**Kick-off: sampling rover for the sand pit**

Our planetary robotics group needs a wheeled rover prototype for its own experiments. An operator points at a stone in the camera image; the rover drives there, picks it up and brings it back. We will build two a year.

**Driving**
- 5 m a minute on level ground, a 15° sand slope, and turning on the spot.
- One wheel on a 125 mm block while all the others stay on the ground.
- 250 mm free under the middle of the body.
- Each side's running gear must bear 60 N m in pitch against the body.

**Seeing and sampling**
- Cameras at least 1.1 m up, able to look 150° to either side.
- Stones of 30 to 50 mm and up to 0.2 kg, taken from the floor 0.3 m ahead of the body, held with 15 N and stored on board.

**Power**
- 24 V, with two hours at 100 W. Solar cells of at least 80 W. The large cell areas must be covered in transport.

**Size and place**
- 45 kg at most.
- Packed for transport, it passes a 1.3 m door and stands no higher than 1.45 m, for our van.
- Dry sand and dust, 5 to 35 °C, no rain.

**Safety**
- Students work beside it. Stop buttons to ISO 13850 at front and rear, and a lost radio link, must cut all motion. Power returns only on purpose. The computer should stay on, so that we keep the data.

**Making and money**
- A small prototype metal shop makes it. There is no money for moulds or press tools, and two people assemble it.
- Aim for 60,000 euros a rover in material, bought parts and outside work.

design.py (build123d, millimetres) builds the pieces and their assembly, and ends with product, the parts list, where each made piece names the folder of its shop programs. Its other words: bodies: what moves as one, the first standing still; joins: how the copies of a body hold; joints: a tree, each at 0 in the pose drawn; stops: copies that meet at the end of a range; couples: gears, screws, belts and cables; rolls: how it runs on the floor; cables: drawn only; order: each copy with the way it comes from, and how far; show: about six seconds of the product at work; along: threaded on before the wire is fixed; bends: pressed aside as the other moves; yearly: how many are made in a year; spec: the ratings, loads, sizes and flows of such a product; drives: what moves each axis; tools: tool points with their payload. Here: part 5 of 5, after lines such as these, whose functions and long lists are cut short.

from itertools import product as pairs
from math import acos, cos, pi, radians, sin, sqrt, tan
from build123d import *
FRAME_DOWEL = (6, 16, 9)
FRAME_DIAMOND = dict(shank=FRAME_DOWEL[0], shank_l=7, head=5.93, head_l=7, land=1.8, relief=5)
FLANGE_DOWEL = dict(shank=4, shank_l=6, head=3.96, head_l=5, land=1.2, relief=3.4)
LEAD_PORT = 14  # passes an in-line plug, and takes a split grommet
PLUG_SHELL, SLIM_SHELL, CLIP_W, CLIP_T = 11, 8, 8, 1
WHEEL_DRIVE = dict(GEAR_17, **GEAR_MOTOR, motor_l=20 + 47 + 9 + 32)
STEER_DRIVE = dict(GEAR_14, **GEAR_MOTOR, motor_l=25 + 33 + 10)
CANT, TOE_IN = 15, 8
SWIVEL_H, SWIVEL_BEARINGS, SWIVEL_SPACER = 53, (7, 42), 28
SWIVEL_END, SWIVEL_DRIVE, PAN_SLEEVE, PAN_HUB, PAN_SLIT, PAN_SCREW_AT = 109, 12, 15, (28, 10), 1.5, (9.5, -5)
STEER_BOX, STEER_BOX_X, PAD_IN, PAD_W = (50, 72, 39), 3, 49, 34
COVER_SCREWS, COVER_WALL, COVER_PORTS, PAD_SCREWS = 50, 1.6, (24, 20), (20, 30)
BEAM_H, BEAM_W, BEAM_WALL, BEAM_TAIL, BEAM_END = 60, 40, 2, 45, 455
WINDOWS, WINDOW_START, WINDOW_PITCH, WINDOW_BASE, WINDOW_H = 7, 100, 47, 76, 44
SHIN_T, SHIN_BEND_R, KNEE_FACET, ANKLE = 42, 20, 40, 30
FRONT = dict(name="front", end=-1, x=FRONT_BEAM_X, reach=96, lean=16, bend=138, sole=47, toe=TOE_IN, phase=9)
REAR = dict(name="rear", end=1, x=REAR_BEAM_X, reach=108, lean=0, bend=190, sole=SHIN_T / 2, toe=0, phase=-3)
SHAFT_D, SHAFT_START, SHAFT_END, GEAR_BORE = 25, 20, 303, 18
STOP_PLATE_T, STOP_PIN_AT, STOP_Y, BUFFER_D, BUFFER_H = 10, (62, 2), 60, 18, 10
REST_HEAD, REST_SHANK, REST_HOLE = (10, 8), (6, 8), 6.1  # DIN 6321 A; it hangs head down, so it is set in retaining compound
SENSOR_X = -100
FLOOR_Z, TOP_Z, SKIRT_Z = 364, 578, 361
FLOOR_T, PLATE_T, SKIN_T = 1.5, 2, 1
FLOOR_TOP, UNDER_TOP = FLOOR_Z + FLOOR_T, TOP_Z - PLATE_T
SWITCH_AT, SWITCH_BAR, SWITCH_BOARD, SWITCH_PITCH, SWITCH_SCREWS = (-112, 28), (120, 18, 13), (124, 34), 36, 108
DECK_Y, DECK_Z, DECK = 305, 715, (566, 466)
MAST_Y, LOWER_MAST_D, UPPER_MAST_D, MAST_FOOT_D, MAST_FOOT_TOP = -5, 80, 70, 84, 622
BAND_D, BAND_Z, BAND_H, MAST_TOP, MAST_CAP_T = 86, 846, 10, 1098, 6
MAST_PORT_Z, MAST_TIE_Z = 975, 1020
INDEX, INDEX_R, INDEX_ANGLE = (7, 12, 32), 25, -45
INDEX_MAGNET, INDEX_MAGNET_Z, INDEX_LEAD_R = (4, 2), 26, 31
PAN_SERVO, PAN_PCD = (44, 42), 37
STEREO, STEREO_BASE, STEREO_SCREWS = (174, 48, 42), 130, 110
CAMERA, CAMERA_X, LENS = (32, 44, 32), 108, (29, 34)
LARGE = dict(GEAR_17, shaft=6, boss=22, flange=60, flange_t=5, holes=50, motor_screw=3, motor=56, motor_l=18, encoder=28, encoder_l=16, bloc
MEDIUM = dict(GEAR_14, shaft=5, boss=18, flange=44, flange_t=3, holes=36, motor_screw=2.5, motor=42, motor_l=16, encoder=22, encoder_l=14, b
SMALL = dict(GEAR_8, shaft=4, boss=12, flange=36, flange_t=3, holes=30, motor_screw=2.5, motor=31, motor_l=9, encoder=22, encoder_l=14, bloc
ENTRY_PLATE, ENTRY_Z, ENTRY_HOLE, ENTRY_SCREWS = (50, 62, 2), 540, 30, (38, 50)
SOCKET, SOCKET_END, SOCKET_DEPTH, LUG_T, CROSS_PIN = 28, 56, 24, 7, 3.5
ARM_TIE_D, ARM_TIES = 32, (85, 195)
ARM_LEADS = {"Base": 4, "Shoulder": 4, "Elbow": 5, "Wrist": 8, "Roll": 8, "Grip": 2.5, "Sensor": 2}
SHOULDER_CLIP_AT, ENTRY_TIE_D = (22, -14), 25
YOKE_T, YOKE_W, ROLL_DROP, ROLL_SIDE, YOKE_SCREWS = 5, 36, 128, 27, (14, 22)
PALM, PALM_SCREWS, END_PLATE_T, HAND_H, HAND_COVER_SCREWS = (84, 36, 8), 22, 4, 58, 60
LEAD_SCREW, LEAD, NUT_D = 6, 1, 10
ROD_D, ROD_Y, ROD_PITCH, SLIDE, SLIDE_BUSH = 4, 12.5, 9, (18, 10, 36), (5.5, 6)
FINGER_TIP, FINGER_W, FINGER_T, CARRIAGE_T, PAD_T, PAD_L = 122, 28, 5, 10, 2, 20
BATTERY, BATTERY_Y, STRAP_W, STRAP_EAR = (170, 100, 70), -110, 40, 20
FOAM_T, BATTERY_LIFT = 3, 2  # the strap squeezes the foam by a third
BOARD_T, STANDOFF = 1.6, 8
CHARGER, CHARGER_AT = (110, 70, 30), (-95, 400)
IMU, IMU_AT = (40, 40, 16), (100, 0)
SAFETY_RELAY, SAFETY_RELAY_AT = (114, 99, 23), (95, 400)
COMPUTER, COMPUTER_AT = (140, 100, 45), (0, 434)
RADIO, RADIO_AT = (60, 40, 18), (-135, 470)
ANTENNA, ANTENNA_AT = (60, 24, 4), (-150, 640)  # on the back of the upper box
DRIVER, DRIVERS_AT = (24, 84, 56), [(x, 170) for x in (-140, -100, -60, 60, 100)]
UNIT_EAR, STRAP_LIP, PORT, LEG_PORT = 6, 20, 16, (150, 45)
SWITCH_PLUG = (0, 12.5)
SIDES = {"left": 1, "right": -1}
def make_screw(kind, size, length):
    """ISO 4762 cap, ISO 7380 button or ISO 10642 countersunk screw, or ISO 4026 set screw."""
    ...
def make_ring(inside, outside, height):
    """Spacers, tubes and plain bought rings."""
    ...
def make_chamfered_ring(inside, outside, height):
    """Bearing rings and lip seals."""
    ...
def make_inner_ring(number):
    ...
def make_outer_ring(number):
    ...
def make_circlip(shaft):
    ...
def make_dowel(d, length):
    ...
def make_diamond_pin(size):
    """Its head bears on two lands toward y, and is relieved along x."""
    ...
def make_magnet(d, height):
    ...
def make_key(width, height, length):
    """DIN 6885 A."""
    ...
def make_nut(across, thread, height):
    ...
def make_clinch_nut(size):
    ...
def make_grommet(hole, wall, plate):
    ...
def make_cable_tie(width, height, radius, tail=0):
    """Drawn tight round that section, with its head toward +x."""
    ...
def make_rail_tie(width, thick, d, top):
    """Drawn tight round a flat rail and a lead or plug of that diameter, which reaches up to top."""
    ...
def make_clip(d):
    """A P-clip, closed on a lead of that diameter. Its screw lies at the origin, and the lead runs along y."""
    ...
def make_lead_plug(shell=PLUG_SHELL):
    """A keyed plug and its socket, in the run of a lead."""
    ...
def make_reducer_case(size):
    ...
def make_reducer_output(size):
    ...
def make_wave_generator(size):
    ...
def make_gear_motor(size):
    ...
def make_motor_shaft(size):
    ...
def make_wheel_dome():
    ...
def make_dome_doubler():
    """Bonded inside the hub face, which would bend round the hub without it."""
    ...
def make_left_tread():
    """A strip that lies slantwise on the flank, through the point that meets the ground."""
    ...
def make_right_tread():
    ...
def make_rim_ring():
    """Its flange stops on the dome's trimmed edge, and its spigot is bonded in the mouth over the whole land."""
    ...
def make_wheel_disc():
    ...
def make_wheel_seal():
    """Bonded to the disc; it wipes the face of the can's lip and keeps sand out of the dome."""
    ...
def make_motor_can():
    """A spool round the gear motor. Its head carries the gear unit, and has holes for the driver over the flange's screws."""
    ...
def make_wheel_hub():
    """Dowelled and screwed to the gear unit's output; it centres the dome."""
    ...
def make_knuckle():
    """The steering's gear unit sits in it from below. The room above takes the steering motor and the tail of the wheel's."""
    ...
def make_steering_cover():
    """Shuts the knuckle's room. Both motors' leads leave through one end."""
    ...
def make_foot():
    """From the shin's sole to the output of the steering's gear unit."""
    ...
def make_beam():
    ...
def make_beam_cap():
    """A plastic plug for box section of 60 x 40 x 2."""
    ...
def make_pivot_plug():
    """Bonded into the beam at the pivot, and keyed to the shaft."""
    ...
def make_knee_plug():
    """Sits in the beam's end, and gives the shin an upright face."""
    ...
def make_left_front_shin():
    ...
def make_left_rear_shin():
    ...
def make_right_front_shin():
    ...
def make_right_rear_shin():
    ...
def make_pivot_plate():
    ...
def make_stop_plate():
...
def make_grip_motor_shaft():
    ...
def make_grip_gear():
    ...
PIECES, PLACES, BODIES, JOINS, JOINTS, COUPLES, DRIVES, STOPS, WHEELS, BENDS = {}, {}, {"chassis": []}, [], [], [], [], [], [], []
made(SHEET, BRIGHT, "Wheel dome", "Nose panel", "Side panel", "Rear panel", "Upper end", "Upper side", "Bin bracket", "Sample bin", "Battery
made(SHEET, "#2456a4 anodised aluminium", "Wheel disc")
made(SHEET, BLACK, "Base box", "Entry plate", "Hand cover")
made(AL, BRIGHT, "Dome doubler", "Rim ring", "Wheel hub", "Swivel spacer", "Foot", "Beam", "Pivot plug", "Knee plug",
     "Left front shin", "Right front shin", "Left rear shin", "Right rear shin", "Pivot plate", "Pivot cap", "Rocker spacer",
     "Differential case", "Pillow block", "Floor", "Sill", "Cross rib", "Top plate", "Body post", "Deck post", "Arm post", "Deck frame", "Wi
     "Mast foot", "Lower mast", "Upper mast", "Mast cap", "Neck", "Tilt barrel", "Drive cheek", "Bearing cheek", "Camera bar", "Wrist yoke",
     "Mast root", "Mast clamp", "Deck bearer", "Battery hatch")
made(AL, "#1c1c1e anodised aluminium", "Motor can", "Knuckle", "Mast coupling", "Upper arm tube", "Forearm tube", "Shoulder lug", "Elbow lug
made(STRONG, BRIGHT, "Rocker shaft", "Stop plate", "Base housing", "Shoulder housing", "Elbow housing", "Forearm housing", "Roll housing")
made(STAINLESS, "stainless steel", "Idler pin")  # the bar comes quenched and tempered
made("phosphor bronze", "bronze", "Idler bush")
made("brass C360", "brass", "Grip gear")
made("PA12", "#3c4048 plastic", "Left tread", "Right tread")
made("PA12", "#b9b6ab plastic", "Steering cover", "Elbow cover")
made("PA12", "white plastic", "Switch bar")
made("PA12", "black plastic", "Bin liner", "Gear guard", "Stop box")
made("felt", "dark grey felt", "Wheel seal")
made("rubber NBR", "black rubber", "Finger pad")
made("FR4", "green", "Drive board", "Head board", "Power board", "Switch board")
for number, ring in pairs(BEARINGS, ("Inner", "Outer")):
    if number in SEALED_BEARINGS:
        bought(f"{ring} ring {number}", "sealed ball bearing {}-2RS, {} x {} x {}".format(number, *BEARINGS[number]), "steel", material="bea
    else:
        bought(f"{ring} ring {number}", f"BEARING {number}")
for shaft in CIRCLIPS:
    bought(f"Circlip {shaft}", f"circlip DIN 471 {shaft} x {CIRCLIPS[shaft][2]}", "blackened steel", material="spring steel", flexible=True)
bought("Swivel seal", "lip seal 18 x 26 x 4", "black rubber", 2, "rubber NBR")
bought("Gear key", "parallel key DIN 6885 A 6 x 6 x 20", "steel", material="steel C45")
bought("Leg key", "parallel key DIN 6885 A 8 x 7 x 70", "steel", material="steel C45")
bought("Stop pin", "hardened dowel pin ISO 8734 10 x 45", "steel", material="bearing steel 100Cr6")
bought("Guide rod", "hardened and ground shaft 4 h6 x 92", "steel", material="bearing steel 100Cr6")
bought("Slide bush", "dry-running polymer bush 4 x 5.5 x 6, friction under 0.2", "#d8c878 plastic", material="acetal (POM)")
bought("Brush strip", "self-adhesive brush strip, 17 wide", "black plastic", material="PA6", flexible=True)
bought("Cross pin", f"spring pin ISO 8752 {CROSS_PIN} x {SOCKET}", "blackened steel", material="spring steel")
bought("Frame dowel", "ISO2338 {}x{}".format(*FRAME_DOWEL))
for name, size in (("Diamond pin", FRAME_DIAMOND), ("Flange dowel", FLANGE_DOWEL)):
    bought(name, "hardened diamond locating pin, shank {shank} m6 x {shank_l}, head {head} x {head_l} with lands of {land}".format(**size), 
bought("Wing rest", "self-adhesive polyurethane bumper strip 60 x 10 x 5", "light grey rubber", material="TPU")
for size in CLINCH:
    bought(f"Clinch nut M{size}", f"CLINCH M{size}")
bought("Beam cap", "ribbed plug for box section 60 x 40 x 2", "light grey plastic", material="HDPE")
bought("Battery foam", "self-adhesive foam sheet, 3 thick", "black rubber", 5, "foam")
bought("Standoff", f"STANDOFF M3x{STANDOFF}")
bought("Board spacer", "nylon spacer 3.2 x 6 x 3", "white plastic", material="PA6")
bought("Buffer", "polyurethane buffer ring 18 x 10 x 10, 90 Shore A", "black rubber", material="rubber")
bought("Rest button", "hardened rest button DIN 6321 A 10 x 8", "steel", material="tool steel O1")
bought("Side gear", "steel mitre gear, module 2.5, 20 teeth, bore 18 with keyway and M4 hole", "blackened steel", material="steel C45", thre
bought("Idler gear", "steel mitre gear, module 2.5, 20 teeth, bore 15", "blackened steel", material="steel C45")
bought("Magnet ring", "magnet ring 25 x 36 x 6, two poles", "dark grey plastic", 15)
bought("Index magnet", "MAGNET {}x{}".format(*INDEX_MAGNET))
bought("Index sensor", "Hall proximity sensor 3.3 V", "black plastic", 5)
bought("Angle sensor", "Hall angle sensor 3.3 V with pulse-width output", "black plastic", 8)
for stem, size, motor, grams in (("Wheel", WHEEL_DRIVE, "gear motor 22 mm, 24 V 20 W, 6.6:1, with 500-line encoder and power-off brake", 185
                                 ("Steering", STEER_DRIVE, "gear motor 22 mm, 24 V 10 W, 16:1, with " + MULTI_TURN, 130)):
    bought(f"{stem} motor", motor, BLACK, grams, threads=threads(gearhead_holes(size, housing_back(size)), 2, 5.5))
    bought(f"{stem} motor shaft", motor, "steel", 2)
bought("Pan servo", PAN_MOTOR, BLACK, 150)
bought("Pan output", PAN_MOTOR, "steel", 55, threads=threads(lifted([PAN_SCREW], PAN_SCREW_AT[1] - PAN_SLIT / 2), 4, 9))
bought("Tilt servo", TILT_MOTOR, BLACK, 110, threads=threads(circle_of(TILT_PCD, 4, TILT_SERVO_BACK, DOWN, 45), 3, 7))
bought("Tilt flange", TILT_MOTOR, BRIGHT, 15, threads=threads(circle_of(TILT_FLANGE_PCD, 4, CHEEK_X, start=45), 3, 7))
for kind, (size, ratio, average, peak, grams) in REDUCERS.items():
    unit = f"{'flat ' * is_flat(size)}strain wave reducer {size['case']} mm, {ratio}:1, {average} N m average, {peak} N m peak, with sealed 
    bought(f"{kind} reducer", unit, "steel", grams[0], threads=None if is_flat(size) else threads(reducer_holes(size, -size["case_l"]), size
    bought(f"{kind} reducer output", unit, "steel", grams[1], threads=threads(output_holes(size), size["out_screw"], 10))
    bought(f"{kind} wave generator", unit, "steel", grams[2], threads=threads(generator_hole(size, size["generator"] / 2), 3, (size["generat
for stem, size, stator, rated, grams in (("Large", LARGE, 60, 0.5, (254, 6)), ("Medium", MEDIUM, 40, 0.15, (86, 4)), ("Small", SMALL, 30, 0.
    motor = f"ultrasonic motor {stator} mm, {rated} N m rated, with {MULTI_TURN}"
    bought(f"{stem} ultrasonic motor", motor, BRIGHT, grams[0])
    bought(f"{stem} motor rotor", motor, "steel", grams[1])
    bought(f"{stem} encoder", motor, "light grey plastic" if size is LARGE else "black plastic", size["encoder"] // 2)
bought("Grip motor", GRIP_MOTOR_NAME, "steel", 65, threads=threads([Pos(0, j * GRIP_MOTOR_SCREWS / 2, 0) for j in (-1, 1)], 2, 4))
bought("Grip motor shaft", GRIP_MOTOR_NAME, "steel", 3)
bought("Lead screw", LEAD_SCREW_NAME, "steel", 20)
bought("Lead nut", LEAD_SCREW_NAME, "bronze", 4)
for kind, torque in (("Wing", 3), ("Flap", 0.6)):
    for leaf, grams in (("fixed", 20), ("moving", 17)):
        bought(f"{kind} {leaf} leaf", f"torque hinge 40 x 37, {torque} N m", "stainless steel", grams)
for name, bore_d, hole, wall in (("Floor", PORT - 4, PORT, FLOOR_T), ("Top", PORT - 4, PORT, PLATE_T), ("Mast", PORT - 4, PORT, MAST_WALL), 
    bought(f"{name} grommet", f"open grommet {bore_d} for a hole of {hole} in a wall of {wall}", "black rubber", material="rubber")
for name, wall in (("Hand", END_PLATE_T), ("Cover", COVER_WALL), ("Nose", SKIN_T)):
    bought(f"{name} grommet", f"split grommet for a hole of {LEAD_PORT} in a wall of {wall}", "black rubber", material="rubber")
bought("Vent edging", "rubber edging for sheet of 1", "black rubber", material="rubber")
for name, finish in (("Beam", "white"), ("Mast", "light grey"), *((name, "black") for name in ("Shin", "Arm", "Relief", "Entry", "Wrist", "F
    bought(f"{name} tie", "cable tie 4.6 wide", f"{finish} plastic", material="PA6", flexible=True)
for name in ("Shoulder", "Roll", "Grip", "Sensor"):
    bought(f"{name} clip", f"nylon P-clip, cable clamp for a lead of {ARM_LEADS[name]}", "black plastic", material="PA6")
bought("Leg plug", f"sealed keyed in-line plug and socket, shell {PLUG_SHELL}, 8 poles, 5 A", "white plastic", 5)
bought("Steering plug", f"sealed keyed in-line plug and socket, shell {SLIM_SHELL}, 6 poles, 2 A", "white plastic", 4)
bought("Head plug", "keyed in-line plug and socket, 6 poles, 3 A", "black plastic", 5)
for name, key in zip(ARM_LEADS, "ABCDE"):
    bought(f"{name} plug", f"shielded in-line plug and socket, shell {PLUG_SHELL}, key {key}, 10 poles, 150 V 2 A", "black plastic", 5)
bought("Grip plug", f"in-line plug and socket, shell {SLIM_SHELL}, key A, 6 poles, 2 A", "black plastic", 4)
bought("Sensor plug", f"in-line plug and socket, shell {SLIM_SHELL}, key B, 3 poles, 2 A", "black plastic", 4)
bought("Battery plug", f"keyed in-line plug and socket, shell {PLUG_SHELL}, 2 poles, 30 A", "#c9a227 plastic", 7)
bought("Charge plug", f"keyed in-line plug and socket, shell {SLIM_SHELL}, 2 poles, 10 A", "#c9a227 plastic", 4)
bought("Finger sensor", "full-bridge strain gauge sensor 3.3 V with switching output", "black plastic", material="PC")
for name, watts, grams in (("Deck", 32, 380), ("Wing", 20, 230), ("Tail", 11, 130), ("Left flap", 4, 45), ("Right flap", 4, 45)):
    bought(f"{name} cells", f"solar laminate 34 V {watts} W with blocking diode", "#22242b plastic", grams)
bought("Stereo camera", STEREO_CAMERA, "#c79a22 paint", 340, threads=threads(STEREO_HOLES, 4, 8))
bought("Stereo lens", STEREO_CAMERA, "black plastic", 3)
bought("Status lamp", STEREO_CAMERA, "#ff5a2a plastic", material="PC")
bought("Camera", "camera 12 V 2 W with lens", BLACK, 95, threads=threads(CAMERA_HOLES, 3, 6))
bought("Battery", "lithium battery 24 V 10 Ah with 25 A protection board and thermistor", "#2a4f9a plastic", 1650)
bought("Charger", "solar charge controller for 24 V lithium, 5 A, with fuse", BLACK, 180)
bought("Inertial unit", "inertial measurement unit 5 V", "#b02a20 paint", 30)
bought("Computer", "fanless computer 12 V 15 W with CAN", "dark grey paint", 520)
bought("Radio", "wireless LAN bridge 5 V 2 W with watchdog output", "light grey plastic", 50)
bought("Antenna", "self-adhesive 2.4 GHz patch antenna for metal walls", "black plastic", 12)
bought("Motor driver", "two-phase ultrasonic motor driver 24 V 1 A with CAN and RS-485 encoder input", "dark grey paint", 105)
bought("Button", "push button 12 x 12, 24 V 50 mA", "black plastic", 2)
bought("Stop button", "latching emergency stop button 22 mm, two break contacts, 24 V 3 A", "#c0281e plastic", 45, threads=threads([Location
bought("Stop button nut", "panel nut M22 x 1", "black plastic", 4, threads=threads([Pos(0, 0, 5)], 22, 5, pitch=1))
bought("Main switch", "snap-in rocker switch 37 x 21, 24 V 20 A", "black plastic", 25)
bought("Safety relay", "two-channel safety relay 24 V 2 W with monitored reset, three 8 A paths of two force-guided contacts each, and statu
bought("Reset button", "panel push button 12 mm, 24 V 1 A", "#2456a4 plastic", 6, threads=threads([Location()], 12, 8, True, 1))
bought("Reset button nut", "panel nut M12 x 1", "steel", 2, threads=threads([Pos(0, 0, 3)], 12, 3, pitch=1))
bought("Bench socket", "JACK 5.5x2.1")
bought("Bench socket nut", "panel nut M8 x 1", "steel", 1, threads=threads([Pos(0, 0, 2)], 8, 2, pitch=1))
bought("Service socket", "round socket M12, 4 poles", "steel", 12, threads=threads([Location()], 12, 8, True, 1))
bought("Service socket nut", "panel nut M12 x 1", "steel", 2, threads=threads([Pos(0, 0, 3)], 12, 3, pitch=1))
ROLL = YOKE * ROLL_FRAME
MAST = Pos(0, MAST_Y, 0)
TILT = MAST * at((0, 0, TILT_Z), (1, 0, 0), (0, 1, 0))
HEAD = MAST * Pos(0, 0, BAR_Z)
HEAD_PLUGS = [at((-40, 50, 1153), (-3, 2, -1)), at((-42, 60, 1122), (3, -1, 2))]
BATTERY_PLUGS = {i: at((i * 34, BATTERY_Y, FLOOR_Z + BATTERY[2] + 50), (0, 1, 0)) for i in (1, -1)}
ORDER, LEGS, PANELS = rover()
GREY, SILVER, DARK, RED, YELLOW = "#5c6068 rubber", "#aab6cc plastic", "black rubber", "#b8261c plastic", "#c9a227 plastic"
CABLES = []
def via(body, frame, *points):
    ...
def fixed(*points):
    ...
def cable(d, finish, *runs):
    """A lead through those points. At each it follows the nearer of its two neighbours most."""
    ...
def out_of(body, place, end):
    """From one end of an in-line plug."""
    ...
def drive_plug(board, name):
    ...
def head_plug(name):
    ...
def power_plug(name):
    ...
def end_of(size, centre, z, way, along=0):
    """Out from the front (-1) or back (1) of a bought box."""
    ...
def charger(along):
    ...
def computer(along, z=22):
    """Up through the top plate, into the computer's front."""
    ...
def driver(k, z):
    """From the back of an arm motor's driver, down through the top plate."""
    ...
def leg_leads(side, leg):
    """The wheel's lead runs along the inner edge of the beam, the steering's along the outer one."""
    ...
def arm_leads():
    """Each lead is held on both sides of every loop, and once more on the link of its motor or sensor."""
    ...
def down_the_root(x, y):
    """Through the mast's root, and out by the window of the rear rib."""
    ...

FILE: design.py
def head_leads():
    into_mast = lambda x: via("chassis", MAST, (x, 38, MAST_TIE_Z + 10), (x, 38, MAST_TIE_Z - 4), (x, 50, MAST_PORT_Z + 16), (x, 39, MAST_PORT_Z + 1), (x, 27, MAST_PORT_Z - 2),
                              (x, 14, MAST_PORT_Z - 40)) + down_the_root(x, 4)
    back = CAMERA[1] / 2
    cable(4, GREY, via("head", HEAD, (-50, STEREO[1] / 2 + 4, 28), (-54, 70, 32), (-68, 160, 0), (-62, 150, -84)),
          fixed((-34, 84, 1090), (-11, 34, 1036), (-12, 31, MAST_TIE_Z - 4), (-14, 42, 850), (-46, -5, 735), (-36, -52, 672), (6, -92, 618)), via("chassis", TOP_PORTS[0], (0, 0, 4), (0, 4, -24)),
          fixed((24, -30, 520), (20, 200, 520)), computer(20))
    cable(4, GREY, via("head", HEAD, (-CAMERA_X, back, -20), (-CAMERA_X, 62, -24), (-62, 142, -70)), fixed((-22, 106, 1098)), into_mast(-3), fixed((-3, 150, 480)), computer(-3))
    cable(4, GREY, via("head", HEAD, (CAMERA_X, back, -20), (CAMERA_X - 10, 62, -24), (68, 138, -62)),
          fixed((20, 88, 1082), (13, 34, 1036), (13, 31, MAST_TIE_Z - 4), (14, 42, 850), (60, 42, 715), (134, -16, 630), (176, -108, 596), (166, -160, 566), (160, -164, 460), (157, -157, 364), (151, -128, 330), (147, -80, 324)),
          via("chassis", Pos(LEG_PORT[0], -LEG_PORT[1], FLOOR_TOP), (0, -3.8, -16), (0, -3.8, 16)), fixed((130, 0, 490), (50, 220, 510)), computer(44))
    cable(4, DARK, via("neck", TILT * TILT_PORT, (0, 0, -5), (0, 0, 10)), via("neck", HEAD_PLUGS[0], (0, 0, -17)))
    cable(4, DARK, out_of("neck", HEAD_PLUGS[0], 1), via("neck", Location(), (-72, 72, 1130)), out_of("neck", HEAD_PLUGS[1], -1)[::-1])
    cable(4, DARK, out_of("neck", HEAD_PLUGS[1], 1), fixed((-16, 46, 1100)), into_mast(3), fixed((-60, 130, 470)), head_plug("tilt")[::-1])
    rim, below = 2.5 - PAN_SERVO[0] / 2, MAST_TOP - SWIVEL_END - 10
    cable(4, DARK, via("chassis", MAST, (0, rim, MAST_TOP - SWIVEL_H - PAN_SERVO[1]), (0, rim, below)), down_the_root(0, -4), fixed((-90, 140, 450)), head_plug("pan")[::-1])
    index = via("chassis", MAST * PAN_FRAME * INDEX_FRAME, (INDEX_R + INDEX[0] / 2, 0, 22), (INDEX_LEAD_R + 2, 0, 13), (INDEX_LEAD_R, 0, 2), (INDEX_LEAD_R, 0, -2), (INDEX_LEAD_R, 0, -SWIVEL_H), (INDEX_LEAD_R - 4, 0, -SWIVEL_END))
    cable(2, RED, index, down_the_root(-6, -3), fixed((-84, 150, 440)), head_plug("sensor")[::-1])


def solar_leads():
    vent = lambda i, dy, dz: via("chassis", LEAD_VENTS[i], (i * dy, dz, 16), (i * dy, dz, -16))
    drop = lambda x, along: fixed((x, 360, 630), (x, 330, 540), (CHARGER_AT[0] + along, 325, 420)) + charger(along)
    for (side, i), along in zip(SIDES.items(), (0, -40)):
        wing, flap = f"{side} wing", f"{side} flap"
        cable(3, DARK, via(flap, PANELS[flap], (60, 0, 0), (54, 0, -22), (0, 0, -46)), via(wing, PANELS[wing], (185, i * 188, -22), (185, i * 180, 0)))
        cable(3, DARK, via(wing, PANELS[wing], (70, i * 150, 0), (62, i * 150, -22)), fixed((i * 300, 455, 625), (i * 250, 452, 618)), vent(i, -6, -4), drop(i * 140, along))
    cable(3, DARK, via("tail panel", PANELS["tail panel"], (50, 205, 0), (40, 215, -20)), vent(-1, 6, 4), drop(-125, -28))
    cable(3, DARK, fixed((-110, 345, DECK_Z), (-110, 345, DECK_Z - 30)), drop(-110, -14)[1:])

def body_leads():
    relay = lambda way, along: end_of(SAFETY_RELAY, SAFETY_RELAY_AT, FLOOR_TOP + 14, way, along) + fixed((SAFETY_RELAY_AT[0] + along, SAFETY_RELAY_AT[1] + 78 * way, FLOOR_TOP + 44))
    panel = lambda name, depth: via("chassis", REAR_PLACES[name], (0, 0, -depth), (0, 0, -depth - 20))
    radio = lambda x: end_of(RADIO, RADIO_AT, TOP_Z + 9, -1, x)
    for (i, link), d in zip(BATTERY_PLUGS.items(), (7, 5)):
        cable(d, RED, via("chassis", Pos(i * 66, BATTERY_Y - 30, FLOOR_Z + BATTERY_LIFT + BATTERY[2]), (0, 0, 0), (0, -6, 26), (-i * 20, -22, 46)), out_of("chassis", link, -1)[::-1])
    cable(7, RED, out_of("chassis", BATTERY_PLUGS[1], 1), fixed((62, -40, 545), (60, 30, 450), (40, 120, 440)), power_plug("battery")[::-1])
    cable(5, RED, out_of("chassis", BATTERY_PLUGS[-1], 1), fixed((-110, -30, 470), (-50, 40, 440), (-24, 120, 430), (-30, 310, 400)), charger(44))
    cable(4, RED, panel("jack", 13), fixed((-30, 400, 425), (-64, 336, 425), (-70, 322, 400)), charger(25))
    cable(7, RED, panel("main", 32), fixed((60, 260, 470)), power_plug("main")[::-1])
    cable(4, YELLOW, panel("stop", 34), fixed((30, 428, 510), (70, 450, 460)), relay(1, -20)[::-1])
    cable(4, YELLOW, via("chassis", STOP_BOX_FRAME * FRONT_STOP, (6, 0, -34), (10, 0, -50)), via("chassis", STOP_BOX_LEAD, (0, 0, 6), (0, 0, -10)),
          fixed((130, -60, 450), (160, 200, 470), (140, 440, 450)), relay(1, 30)[::-1])
    cable(3, YELLOW, panel("reset", 18), fixed((24, 450, 470), (52, 464, 440)), relay(1, -35)[::-1])
    cable(3, YELLOW, radio(-20), fixed((-155, 366, 590), (-140, 320, 520), (0, 420, 428)), relay(1, -50)[::-1])
    cable(3, YELLOW, power_plug("safety"), fixed((125, 260, 440)), relay(-1, 45)[::-1])
    cable(3, GREY, power_plug("status"), fixed((70, 250, 490)), computer(8, 10))
    cable(3, DARK, radio(-6), fixed((-141, 366, 598), (-100, 326, 530), (120, 296, 440)), power_plug("5 V")[::-1])
    cable(4, GREY, radio(14), fixed((-104, 364, 606), (-70, 350, 610)), end_of(COMPUTER, COMPUTER_AT, TOP_Z + 32, -1, -58)[::-1])
    cable(2, DARK, via("chassis", ANTENNA_PLACE, (ANTENNA[0] / 2, 0, 2), (ANTENNA[0] / 2 + 26, 8, 4)), via("chassis", LEAD_VENTS[-1], (-16, -8, 20), (-6, -8, 6), (-6, -8, -14)),
          via("chassis", Pos(*RADIO_AT, TOP_Z + RADIO[2]), (-20, 0, 24), (-20, 0, 0)))
    cable(4, RED, power_plug("12 V"), computer(60))
    # Each motor supply passes one path of the safety relay; the arm's loops on from unit to unit, with two wires in a terminal at most
    for k, (name, over) in enumerate((("left", (110, 220, 455)), ("right", (-40, 200, 455)), ("arm", (-40, 300, 445)))):
        cable(5, RED, power_plug(name), relay(-1, 16 * k - 48)[::-1])
        cable(5, RED, relay(-1, 14 * k), fixed(over), drive_plug(k, "power")[::-1])
    cable(5, RED, driver(0, 12), fixed((-146, 270, 470)), drive_plug(2, "power")[::-1])
    for a, b in zip(DRIVERS_AT, DRIVERS_AT[1:]):
        cable(4, RED, end_of(DRIVER, a, TOP_Z + 12, 1, 7), end_of(DRIVER, b, TOP_Z + 12, 1, -7)[::-1])
    # The bus runs in one line from the computer through the drive boards and the arm's drivers; computer and last driver end it with 120 ohms
    cable(4, GREY, drive_plug(0, "bus in"), fixed((70, 200, 480)), computer(32, 10))
    cable(4, GREY, drive_plug(0, "bus out"), fixed((20, 152, 425)), drive_plug(1, "bus in")[::-1])
    cable(4, GREY, drive_plug(1, "bus out"), fixed((-82, 212, 425)), drive_plug(2, "bus in")[::-1])
    cable(4, GREY, drive_plug(2, "bus out"), driver(0, 26)[::-1])
    for a, b in zip(DRIVERS_AT, DRIVERS_AT[1:]):
        top = lambda centre, x: via("chassis", Pos(*centre, TOP_Z + DRIVER[2]), (x, 0, 0), (2 * x, 0, 14))
        cable(3, GREY, top(a, 6), top(b, -6)[::-1])
    cable(3, GREY, via("chassis", Pos(*IMU_AT, FLOOR_TOP + IMU[2]), (0, 0, 0), (0, 0, 24)), fixed((-10, 200, 490)), computer(-16))
    cable(3, GREY, end_of(ANGLE_SENSOR, (SENSOR_X, 0), FLOOR_Z - 4, 1, 8)[:1], fixed((SENSOR_X + 12, 28, FLOOR_Z - 12)), via("chassis", SENSOR_PORT, (0, 0, -8), (0, 2, 20)),
          fixed((-70, 160, 430)), head_plug("sensor")[::-1])
    cable(3, GREY, via("chassis", Pos(*SWITCH_AT, TOP_Z + 3 + BOARD_T) * Pos(*SWITCH_PLUG, 0), (0, 0, 0), (0, 6, 14)), via("chassis", TOP_PORTS[1], (0, -2, 8), (0, 0, -16)),
          fixed((-70, 200, 500)), computer(-30))
    cable(4, GREY, via("chassis", FACET_FRAME * SERVICE, (0, 0, -14), (0, 0, -40)), fixed((-50, 60, 545)), computer(-44))


for side_name in SIDES:
    leg_leads(side_name, FRONT)
    leg_leads(side_name, REAR)
arm_leads()
head_leads()
solar_leads()
body_leads()


def copies(piece, shape):
    return [place * shape for place in PLACES[piece]]


if __name__ == "__main__":
    assembly = Compound(children=[
        *copies("Floor", make_floor()),  # Floor
        *copies("Sill", make_sill()),  # Sill
        *copies("Cross rib", make_cross_rib()),  # Cross rib
        *copies("Differential case", make_differential_case()),  # Differential case
        *copies("Idler bush", make_idler_bush()),  # Idler bush
        *copies("Idler pin", make_idler_pin()),  # Idler pin
        *copies("Rocker shaft", make_rocker_shaft()),  # Rocker shaft
        *copies("Pillow block", make_pillow_block()),  # Pillow block
        *copies("Body post", make_body_post()),  # Body post
        *copies("Arm post", make_arm_post()),  # Arm post
        *copies("Nose panel", make_nose_panel()),  # Nose panel
        *copies("Bin bracket", make_bin_bracket()),  # Bin bracket
        *copies("Sample bin", make_sample_bin()),  # Sample bin
        *copies("Bin liner", make_bin_liner()),  # Bin liner
        *copies("Entry plate", make_entry_plate()),  # Entry plate
        *copies("Base housing", make_base_housing()),  # Base housing
        *copies("Shoulder housing", make_shoulder_housing()),  # Shoulder housing
        *copies("Shoulder lug", make_shoulder_lug()),  # Shoulder lug
        *copies("Upper arm tube", make_upper_arm_tube()),  # Upper arm tube
        *copies("Elbow lug", make_elbow_lug()),  # Elbow lug
        *copies("Forearm housing", make_forearm_housing()),  # Forearm housing
        *copies("Forearm tube", make_forearm_tube()),  # Forearm tube
        *copies("Elbow cover", make_elbow_cover()),  # Elbow cover
        *copies("Roll housing", make_roll_housing()),  # Roll housing
        *copies("Wrist yoke", make_wrist_yoke()),  # Wrist yoke
        *copies("Palm", make_palm()),  # Palm
        *copies("Finger", make_finger()),  # Finger
        *copies("Finger pad", make_finger_pad()),  # Finger pad
        *copies("End plate", make_end_plate()),  # End plate
        *copies("Grip gear", make_grip_gear()),  # Grip gear
        *copies("Gear guard", make_gear_guard()),  # Gear guard
        *copies("Hand cover", make_hand_cover()),  # Hand cover
        *copies("Base box", make_base_box()),  # Base box
        *copies("Battery strap", make_battery_strap()),  # Battery strap
        *copies("Drive board", make_drive_board()),  # Drive board
        *copies("Power board", make_power_board()),  # Power board
        *copies("Top plate", make_top_plate()),  # Top plate
        *copies("Mast cap", make_mast_cap()),  # Mast cap
        *copies("Swivel spacer", make_swivel_spacer()),  # Swivel spacer
        *copies("Neck", make_neck()),  # Neck
        *copies("Tilt barrel", make_tilt_barrel()),  # Tilt barrel
        *copies("Drive cheek", make_drive_cheek()),  # Drive cheek
        *copies("Bearing cheek", make_bearing_cheek()),  # Bearing cheek
        *copies("Camera bar", make_camera_bar()),  # Camera bar
        *copies("Mast foot", make_mast_foot()),  # Mast foot
        *copies("Lower mast", make_lower_mast()),  # Lower mast
        *copies("Mast coupling", make_mast_coupling()),  # Mast coupling
        *copies("Upper mast", make_upper_mast()),  # Upper mast
        *copies("Deck post", make_deck_post()),  # Deck post
        *copies("Switch board", make_switch_board()),  # Switch board
        *copies("Switch bar", make_switch_bar()),  # Switch bar
        *copies("Rear panel", make_rear_panel()),  # Rear panel
        *copies("Control channel", make_control_channel()),  # Control channel
        *copies("Side panel", make_side_panel()),  # Side panel
        *copies("Upper end", make_upper_end()),  # Upper end
        *copies("Upper side", make_upper_side()),  # Upper side
        *copies("Rocker spacer", make_rocker_spacer()),  # Rocker spacer
        *copies("Left rear shin", make_left_rear_shin()),  # Left rear shin
        *copies("Knee plug", make_knee_plug()),  # Knee plug
        *copies("Beam", make_beam()),  # Beam
        *copies("Pivot plug", make_pivot_plug()),  # Pivot plug
        *copies("Foot", make_foot()),  # Foot
        *copies("Knuckle", make_knuckle()),  # Knuckle
        *copies("Steering cover", make_steering_cover()),  # Steering cover
        *copies("Motor can", make_motor_can()),  # Motor can
        *copies("Wheel hub", make_wheel_hub()),  # Wheel hub
        *copies("Wheel dome", make_wheel_dome()),  # Wheel dome
        *copies("Dome doubler", make_dome_doubler()),  # Dome doubler
        *copies("Rim ring", make_rim_ring()),  # Rim ring
        *copies("Left tread", make_left_tread()),  # Left tread
        *copies("Wheel disc", make_wheel_disc()),  # Wheel disc
        *copies("Left front shin", make_left_front_shin()),  # Left front shin
        *copies("Stop plate", make_stop_plate()),  # Stop plate
        *copies("Pivot plate", make_pivot_plate()),  # Pivot plate
        *copies("Pivot cap", make_pivot_cap()),  # Pivot cap
        *copies("Right rear shin", make_right_rear_shin()),  # Right rear shin
        *copies("Right tread", make_right_tread()),  # Right tread
        *copies("Right front shin", make_right_front_shin()),  # Right front shin
        *copies("Deck frame", make_deck_frame()),  # Deck frame
        *copies("Tail frame", make_tail_frame()),  # Tail frame
        *copies("Wing frame", make_wing_frame()),  # Wing frame
        *copies("Flap frame", make_flap_frame()),  # Flap frame
        *copies("Elbow housing", make_elbow_housing()),  # Elbow housing
        *copies("Lead plate", make_lead_plate()),  # Lead plate
        *copies("Wheel seal", make_wheel_seal()),  # Wheel seal
        *copies("Mast root", make_mast_root()),  # Mast root
        *copies("Mast clamp", make_mast_clamp()),  # Mast clamp
        *copies("Deck bearer", make_deck_bearer()),  # Deck bearer
        *copies("Battery hatch", make_battery_hatch()),  # Battery hatch
        *copies("Stop box", make_stop_box()),  # Stop box
        *copies("Head board", make_head_board()),  # Head board
        *copies("Standoff", make_ring(3, 4.2, STANDOFF)),  # Standoff
        *copies("Clinch nut M3", make_clinch_nut(3)),  # Clinch nut M3
        *copies("Clinch nut M4", make_clinch_nut(4)),  # Clinch nut M4
        *copies("Floor grommet", make_grommet(PORT, 2, FLOOR_T)),  # Floor grommet
        *copies("Buffer", make_ring(REST_HEAD[0], BUFFER_D, BUFFER_H)),  # Buffer
        *copies("Rest button", make_rest_button()),  # Rest button
        *copies("Angle sensor", make_unit(ANGLE_SENSOR)),  # Angle sensor
        *copies("Idler gear", make_idler_gear()),  # Idler gear
        *copies("Side gear", make_side_gear()),  # Side gear
        *copies("Circlip 12", make_circlip(12)),  # Circlip 12
        *copies("Circlip 25", make_circlip(25)),  # Circlip 25
        *copies("Inner ring 6005", make_inner_ring("6005")),  # Inner ring 6005
        *copies("Outer ring 6005", make_outer_ring("6005")),  # Outer ring 6005
        *copies("Gear key", make_key(6, 6, 20)),  # Gear key
        *copies("Magnet ring", make_ring(SHAFT_D + 0.08, 36, 6)),  # Magnet ring
        *copies("Service socket", make_service_socket()),  # Service socket
        *copies("Service socket nut", make_nut(15, 12, 3)),  # Service socket nut
        *copies("Entry grommet", make_grommet(ENTRY_HOLE, 2, ENTRY_WALL)),  # Entry grommet
        *copies("Large reducer output", make_reducer_output(LARGE)),  # Large reducer output
        *copies("Large wave generator", make_wave_generator(LARGE)),  # Large wave generator
        *copies("Large reducer", make_reducer_case(LARGE)),  # Large reducer
        *copies("Large ultrasonic motor", make_ultrasonic_motor(LARGE)),  # Large ultrasonic motor
        *copies("Large motor rotor", make_motor_shaft(LARGE)),  # Large motor rotor
        *copies("Large encoder", make_encoder(LARGE)),  # Large encoder
        *copies("Arm tie", make_cable_tie(ARM_TIE_D, ARM_TIE_D, ARM_TIE_D / 2 - 0.1)),  # Arm tie
        *copies("Elbow reducer output", make_reducer_output(MEDIUM)),  # Elbow reducer output
        *copies("Elbow wave generator", make_wave_generator(MEDIUM)),  # Elbow wave generator
        *copies("Elbow reducer", make_reducer_case(MEDIUM)),  # Elbow reducer
        *copies("Small ultrasonic motor", make_ultrasonic_motor(SMALL)),  # Small ultrasonic motor
        *copies("Small motor rotor", make_motor_shaft(SMALL)),  # Small motor rotor
        *copies("Small encoder", make_encoder(SMALL)),  # Small encoder
        *copies("Wrist reducer output", make_reducer_output(SMALL)),  # Wrist reducer output
        *copies("Wrist wave generator", make_wave_generator(SMALL)),  # Wrist wave generator
        *copies("Wrist reducer", make_reducer_case(SMALL)),  # Wrist reducer
        *copies("Lead screw", make_lead_screw()),  # Lead screw
        *copies("Lead nut", make_ring(LEAD_SCREW + 0.04, NUT_D - 0.06, CARRIAGE_T)),  # Lead nut
        *copies("Finger sensor", make_finger_sensor()),  # Finger sensor
        *copies("Guide rod", make_dowel(ROD_D, PALM[0] + 2 * END_PLATE_T)),  # Guide rod
        *copies("Inner ring 684", make_inner_ring("684")),  # Inner ring 684
        *copies("Outer ring 684", make_outer_ring("684")),  # Outer ring 684
        *copies("Hand grommet", make_grommet(LEAD_PORT, (LEAD_PORT - ARM_LEADS["Grip"]) / 2, END_PLATE_T)),  # Hand grommet
        *copies("Grip motor", make_grip_motor()),  # Grip motor
        *copies("Grip motor shaft", make_grip_motor_shaft()),  # Grip motor shaft
        *copies("Battery foam", make_battery_foam()),  # Battery foam
        *copies("Battery", make_battery()),  # Battery
        *copies("Inertial unit", make_unit(IMU)),  # Inertial unit
        *copies("Charger", make_unit(CHARGER)),  # Charger
        *copies("Relief tie", make_cable_tie(11, 11, 5)),  # Relief tie
        *copies("Top grommet", make_grommet(PORT, 2, PLATE_T)),  # Top grommet
        *copies("Swivel seal", make_chamfered_ring(18, 26, 4)),  # Swivel seal
        *copies("Inner ring 6902", make_inner_ring("6902")),  # Inner ring 6902
        *copies("Outer ring 6902", make_outer_ring("6902")),  # Outer ring 6902
        *copies("Circlip 15", make_circlip(15)),  # Circlip 15
        *copies("Pan servo", make_pan_servo()),  # Pan servo
        *copies("Pan output", make_hollow_output()),  # Pan output
        *copies("Index magnet", make_magnet(*INDEX_MAGNET)),  # Index magnet
        *copies("Index sensor", make_unit(INDEX)),  # Index sensor
        *copies("Tilt servo", make_tilt_servo()),  # Tilt servo
        *copies("Tilt flange", make_tilt_flange()),  # Tilt flange
        *copies("Inner ring 688", make_inner_ring("688")),  # Inner ring 688
        *copies("Outer ring 688", make_outer_ring("688")),  # Outer ring 688
        *copies("Camera", make_camera()),  # Camera
        *copies("Stereo camera", make_stereo_camera()),  # Stereo camera
        *copies("Stereo lens", make_insert(16)),  # Stereo lens
        *copies("Status lamp", make_insert(5)),  # Status lamp
        *copies("Head plug", make_lead_plug()),  # Head plug
        *copies("Mast grommet", make_mast_grommet()),  # Mast grommet
        *copies("Mast tie", make_cable_tie(UPPER_MAST_D + 6, UPPER_MAST_D + 6, UPPER_MAST_D / 2 + 2.9)),  # Mast tie
        *copies("Computer", make_unit(COMPUTER)),  # Computer
        *copies("Radio", make_unit(RADIO)),  # Radio
        *copies("Motor driver", make_unit(DRIVER)),  # Motor driver
        *copies("Board spacer", make_ring(3.2, 6, 3)),  # Board spacer
        *copies("Button", make_button()),  # Button
        *copies("Stop button", make_stop_button()),  # Stop button
        *copies("Stop button nut", make_nut(27, 22, 5)),  # Stop button nut
        *copies("Main switch", make_main_switch()),  # Main switch
        *copies("Bench socket", make_jack()),  # Bench socket
        *copies("Bench socket nut", make_nut(11, 8, 2)),  # Bench socket nut
        *copies("Antenna", make_antenna()),  # Antenna
        *copies("Vent edging", make_vent_edging()),  # Vent edging
        *copies("Leg key", make_key(8, 7, 70)),  # Leg key
        *copies("Beam cap", make_beam_cap()),  # Beam cap
        *copies("Steering motor", make_gear_motor(STEER_DRIVE)),  # Steering motor
        *copies("Wheel motor", make_gear_motor(WHEEL_DRIVE)),  # Wheel motor
        *copies("Wheel motor shaft", make_motor_shaft(WHEEL_DRIVE)),  # Wheel motor shaft
        *copies("Steering motor shaft", make_motor_shaft(STEER_DRIVE)),  # Steering motor shaft
        *copies("Wheel reducer", make_reducer_case(WHEEL_DRIVE)),  # Wheel reducer
        *copies("Wheel reducer output", make_reducer_output(WHEEL_DRIVE)),  # Wheel reducer output
        *copies("Wheel wave generator", make_wave_generator(WHEEL_DRIVE)),  # Wheel wave generator
        *copies("Steering reducer", make_reducer_case(STEER_DRIVE)),  # Steering reducer
        *copies("Steering reducer output", make_reducer_output(STEER_DRIVE)),  # Steering reducer output
        *copies("Steering wave generator", make_wave_generator(STEER_DRIVE)),  # Steering wave generator
        *copies("Roll reducer", make_reducer_case(SMALL)),  # Roll reducer
        *copies("Roll reducer output", make_reducer_output(SMALL)),  # Roll reducer output
        *copies("Roll wave generator", make_wave_generator(SMALL)),  # Roll wave generator
        *copies("Medium ultrasonic motor", make_ultrasonic_motor(MEDIUM)),  # Medium ultrasonic motor
        *copies("Medium motor rotor", make_motor_shaft(MEDIUM)),  # Medium motor rotor
        *copies("Medium encoder", make_encoder(MEDIUM)),  # Medium encoder
        *copies("Frame dowel", make_dowel(*FRAME_DOWEL[:2])),  # Frame dowel
        *copies("Diamond pin", make_diamond_pin(FRAME_DIAMOND)),  # Diamond pin
        *copies("Flange dowel", make_diamond_pin(FLANGE_DOWEL)),  # Flange dowel
        *copies("Cross pin", make_chamfered_ring(2, CROSS_PIN, SOCKET)),  # Cross pin
        *copies("Slide bush", make_ring(ROD_D + 0.05, *SLIDE_BUSH)),  # Slide bush
        *copies("Brush strip", make_brush_strip()),  # Brush strip
        *copies("Wing rest", make_wing_rest()),  # Wing rest
        *copies("Cover grommet", make_grommet(LEAD_PORT, 4.5, COVER_WALL)),  # Cover grommet
        *copies("Nose grommet", make_grommet(LEAD_PORT, 4.5, SKIN_T)),  # Nose grommet
        *copies("Base plug", make_lead_plug()),  # Base plug
        *copies("Shoulder plug", make_lead_plug()),  # Shoulder plug
        *copies("Elbow plug", make_lead_plug()),  # Elbow plug
        *copies("Wrist plug", make_lead_plug()),  # Wrist plug
        *copies("Roll plug", make_lead_plug()),  # Roll plug
        *copies("Grip plug", make_lead_plug(SLIM_SHELL)),  # Grip plug
        *copies("Sensor plug", make_lead_plug(SLIM_SHELL)),  # Sensor plug
        *copies("Steering plug", make_lead_plug(SLIM_SHELL)),  # Steering plug
        *copies("Charge plug", make_lead_plug(SLIM_SHELL)),  # Charge plug
        *copies("Shoulder clip", make_clip(ARM_LEADS["Shoulder"])),  # Shoulder clip
        *copies("Roll clip", make_clip(ARM_LEADS["Roll"])),  # Roll clip
        *copies("Grip clip", make_clip(ARM_LEADS["Grip"])),  # Grip clip
        *copies("Sensor clip", make_clip(ARM_LEADS["Sensor"])),  # Sensor clip
        *copies("Entry tie", make_cable_tie(ENTRY_TIE_D, ENTRY_TIE_D, ENTRY_TIE_D / 2 - 0.1)),  # Entry tie
        *copies("Wrist tie", make_rail_tie(YOKE_W / 4, YOKE_T, SLIM_SHELL, YOKE_T + 1 + SLIM_SHELL)),  # Wrist tie
        *copies("Finger tie", make_rail_tie(FINGER_W / 4, FINGER_T, ARM_LEADS["Sensor"], FINGER_T + ARM_LEADS["Sensor"])),  # Finger tie
        *copies("Battery plug", make_lead_plug()),  # Battery plug
        *copies("Safety relay", make_unit(SAFETY_RELAY)),  # Safety relay
        *copies("Reset button", make_reset_button()),  # Reset button
        *copies("Reset button nut", make_nut(15, 12, 3)),  # Reset button nut
        *copies("Beam tie", make_cable_tie(BEAM_W + 14, (BEAM_H - WINDOW_H) / 2, 3.5)),  # Beam tie
        *copies("Shin tie", make_cable_tie(PAD_W + 16, SHIN_T, 5, 80)),  # Shin tie
        *copies("Leg plug", make_lead_plug()),  # Leg plug
        *copies("Stop pin", make_dowel(10, 45)),  # Stop pin
        *copies("Deck cells", make_cells(DECK_OUTLINE)),  # Deck cells
        *copies("Wing fixed leaf", make_hinge_leaf(-1)),  # Wing fixed leaf
        *copies("Wing moving leaf", make_hinge_leaf(1)),  # Wing moving leaf
        *copies("Tail cells", make_cells(TAIL_OUTLINE)),  # Tail cells
        *copies("Wing cells", make_cells(WING_OUTLINE, halved=True)),  # Wing cells
        *copies("Flap fixed leaf", make_hinge_leaf(-1)),  # Flap fixed leaf
        *copies("Flap moving leaf", make_hinge_leaf(1)),  # Flap moving leaf
        *copies("Left flap cells", make_cells(FLAP_OUTLINE)),  # Left flap cells
        *copies("Right flap cells", make_cells(FLAP_OUTLINE, turned=True)),  # Right flap cells
        *copies("Button screw M2.5x5", make_screw("Button", 2.5, 5)),  # Button screw M2.5x5
        *copies("Button screw M3x5", make_screw("Button", 3, 5)),  # Button screw M3x5
        *copies("Button screw M3x6", make_screw("Button", 3, 6)),  # Button screw M3x6
        *copies("Button screw M3x8", make_screw("Button", 3, 8)),  # Button screw M3x8
        *copies("Button screw M3x20", make_screw("Button", 3, 20)),  # Button screw M3x20
        *copies("Button screw M4x5", make_screw("Button", 4, 5)),  # Button screw M4x5
        *copies("Button screw M4x8", make_screw("Button", 4, 8)),  # Button screw M4x8
        *copies("Button screw M4x10", make_screw("Button", 4, 10)),  # Button screw M4x10
        *copies("Button screw M4x12", make_screw("Button", 4, 12)),  # Button screw M4x12
        *copies("Button screw M6x20", make_screw("Button", 6, 20)),  # Button screw M6x20
        *copies("Cap screw M2x6", make_screw("Cap", 2, 6)),  # Cap screw M2x6
        *copies("Cap screw M2x8", make_screw("Cap", 2, 8)),  # Cap screw M2x8
        *copies("Cap screw M2.5x8", make_screw("Cap", 2.5, 8)),  # Cap screw M2.5x8
        *copies("Cap screw M3x8", make_screw("Cap", 3, 8)),  # Cap screw M3x8
        *copies("Cap screw M3x10", make_screw("Cap", 3, 10)),  # Cap screw M3x10
        *copies("Cap screw M3x12", make_screw("Cap", 3, 12)),  # Cap screw M3x12
        *copies("Cap screw M3x14", make_screw("Cap", 3, 14)),  # Cap screw M3x14
        *copies("Cap screw M3x30", make_screw("Cap", 3, 30)),  # Cap screw M3x30
        *copies("Cap screw M3x50", make_screw("Cap", 3, 50)),  # Cap screw M3x50
        *copies("Cap screw M4x10", make_screw("Cap", 4, 10)),  # Cap screw M4x10
        *copies("Cap screw M4x12", make_screw("Cap", 4, 12)),  # Cap screw M4x12
        *copies("Cap screw M4x14", make_screw("Cap", 4, 14)),  # Cap screw M4x14
        *copies("Cap screw M4x25", make_screw("Cap", 4, 25)),  # Cap screw M4x25
        *copies("Cap screw M5x12", make_screw("Cap", 5, 12)),  # Cap screw M5x12
        *copies("Cap screw M5x16", make_screw("Cap", 5, 16)),  # Cap screw M5x16
        *copies("Cap screw M5x20", make_screw("Cap", 5, 20)),  # Cap screw M5x20
        *copies("Cap screw M5x30", make_screw("Cap", 5, 30)),  # Cap screw M5x30
        *copies("Cap screw M5x45", make_screw("Cap", 5, 45)),  # Cap screw M5x45
        *copies("Cap screw M5x55", make_screw("Cap", 5, 55)),  # Cap screw M5x55
        *copies("Cap screw M5x90", make_screw("Cap", 5, 90)),  # Cap screw M5x90
        *copies("Countersunk screw M3x8", make_screw("Countersunk", 3, 8)),  # Countersunk screw M3x8
        *copies("Set screw M3x3", make_screw("Set", 3, 3)),  # Set screw M3x3
        *copies("Set screw M3x4", make_screw("Set", 3, 4)),  # Set screw M3x4
        *copies("Set screw M4x6", make_screw("Set", 4, 6)),  # Set screw M4x6
    ])

STRAIGHT = {"left front steering": TOE_IN, "right front steering": -TOE_IN, "left rear steering": 0, "right rear steering": 0}
ON_THE_SPOT = {"left front steering": TOE_IN - 50, "right front steering": 50 - TOE_IN, "left rear steering": 50, "right rear steering": -50}

product = {
    "name": "Lunar rover testbed with dome wheels and sampling arm",
    "yearly": 2,

    "pieces": PIECES,
    "bodies": BODIES,
    "joins": JOINS,
    "joints": JOINTS,
    "stops": STOPS,
    "couples": COUPLES,
    "bends": BENDS,
    "drives": DRIVES,
    "tools": [{"on": "Palm-1", "at": tuple((ROLL * Pos(0, 0, FINGER_TIP - PAD_L / 2)).position), "payload_kg": 0.2}],
    "rolls": {"along": [0, -1, 0], "wheels": WHEELS},
    # Battery, 24 V, 17 A with every drive at its limit: through the 20 A fuse and the main switch to all loads. The solar laminates, or 36 V at the bench socket,
    #   charge it through the fused charger, 5 A.
    # Logic, 24 V 3 A: through a transistor that blocks reversed poles, to the converters and the safety relay.
    # 12 V 2 A: computer, which feeds the three cameras, the inertial unit, the switch board and the service socket by their data leads.
    # 5 V 1 A: radio, with its antenna outside the metal box.
    # Left, right and arm, 24 V: each through a 7.5 A fuse, a soft start of its own and one 8 A path of the safety relay. Each bridge limits and reports its own current.
    #   Left and right, 4.7 A each: a drive board, for two wheel motors (1.57 A) with brakes (0.15 A) and incremental encoders (8-core leg leads), and two
    #   steering motors (0.58 A) with absolute encoders (6-core leg leads).
    #   Arm, 6.1 A: the head board, for pan and tilt servo (0.42 A, 6-core mast leads) and grip motor (0.17 A, red arm lead); finger sensor (yellow), rocker sensor
    #   and pan index share one plug. Then five two-phase drivers of 1 A, each with one shielded lead to its ultrasonic motor and encoder.
    #   The absolute encoders of steering, pan and tilt each have 5 V and an RS-485 port on their board, and are read anew whenever power comes back.
    # Either stop button, or the radio's watchdog, drops the safety relay: two contacts in series open in each path, all motors lose power and the
    # wheel brakes close. The computer stays on and reads the status line. Only the reset button brings power back, and not if a contact has welded.
    # A lead of several cores is drawn as one cable, and ends at one point of its plug or motor
    "cables": CABLES,
    "order": ORDER,
    "show": [
        {"move": {**STRAIGHT, "pan": 40, "tilt": 10, "shoulder": -10, "wrist pitch": -10}, "seconds": 0.6},
        {"move": {"roll": 335, "pan": -10, "tilt": 55, "wrist roll": 45}, "seconds": 1.4},
        {"move": {"shoulder": 2, "wrist pitch": 2}, "seconds": 0.6},
        {"move": {"grip": -10}, "seconds": 0.5},
        {"move": {"shoulder": -117, "elbow": 66, "wrist pitch": -51, "tilt": 35, "pan": -35}, "seconds": 1.4},
        {"move": {**ON_THE_SPOT, "arm base": 59, "wrist roll": -17, "pan": 0, "tilt": 65}, "seconds": 1.1},
        {"move": {"grip": 5}, "seconds": 0.5},
    ],
    "spec": {"grams": 35000, "volts": 24, "watts": 100, "run_hours": 2,
             "loads": [{"joint": "left rocker", "newton_metres": 60}, {"joint": "grip", "newtons": 15}]},
}
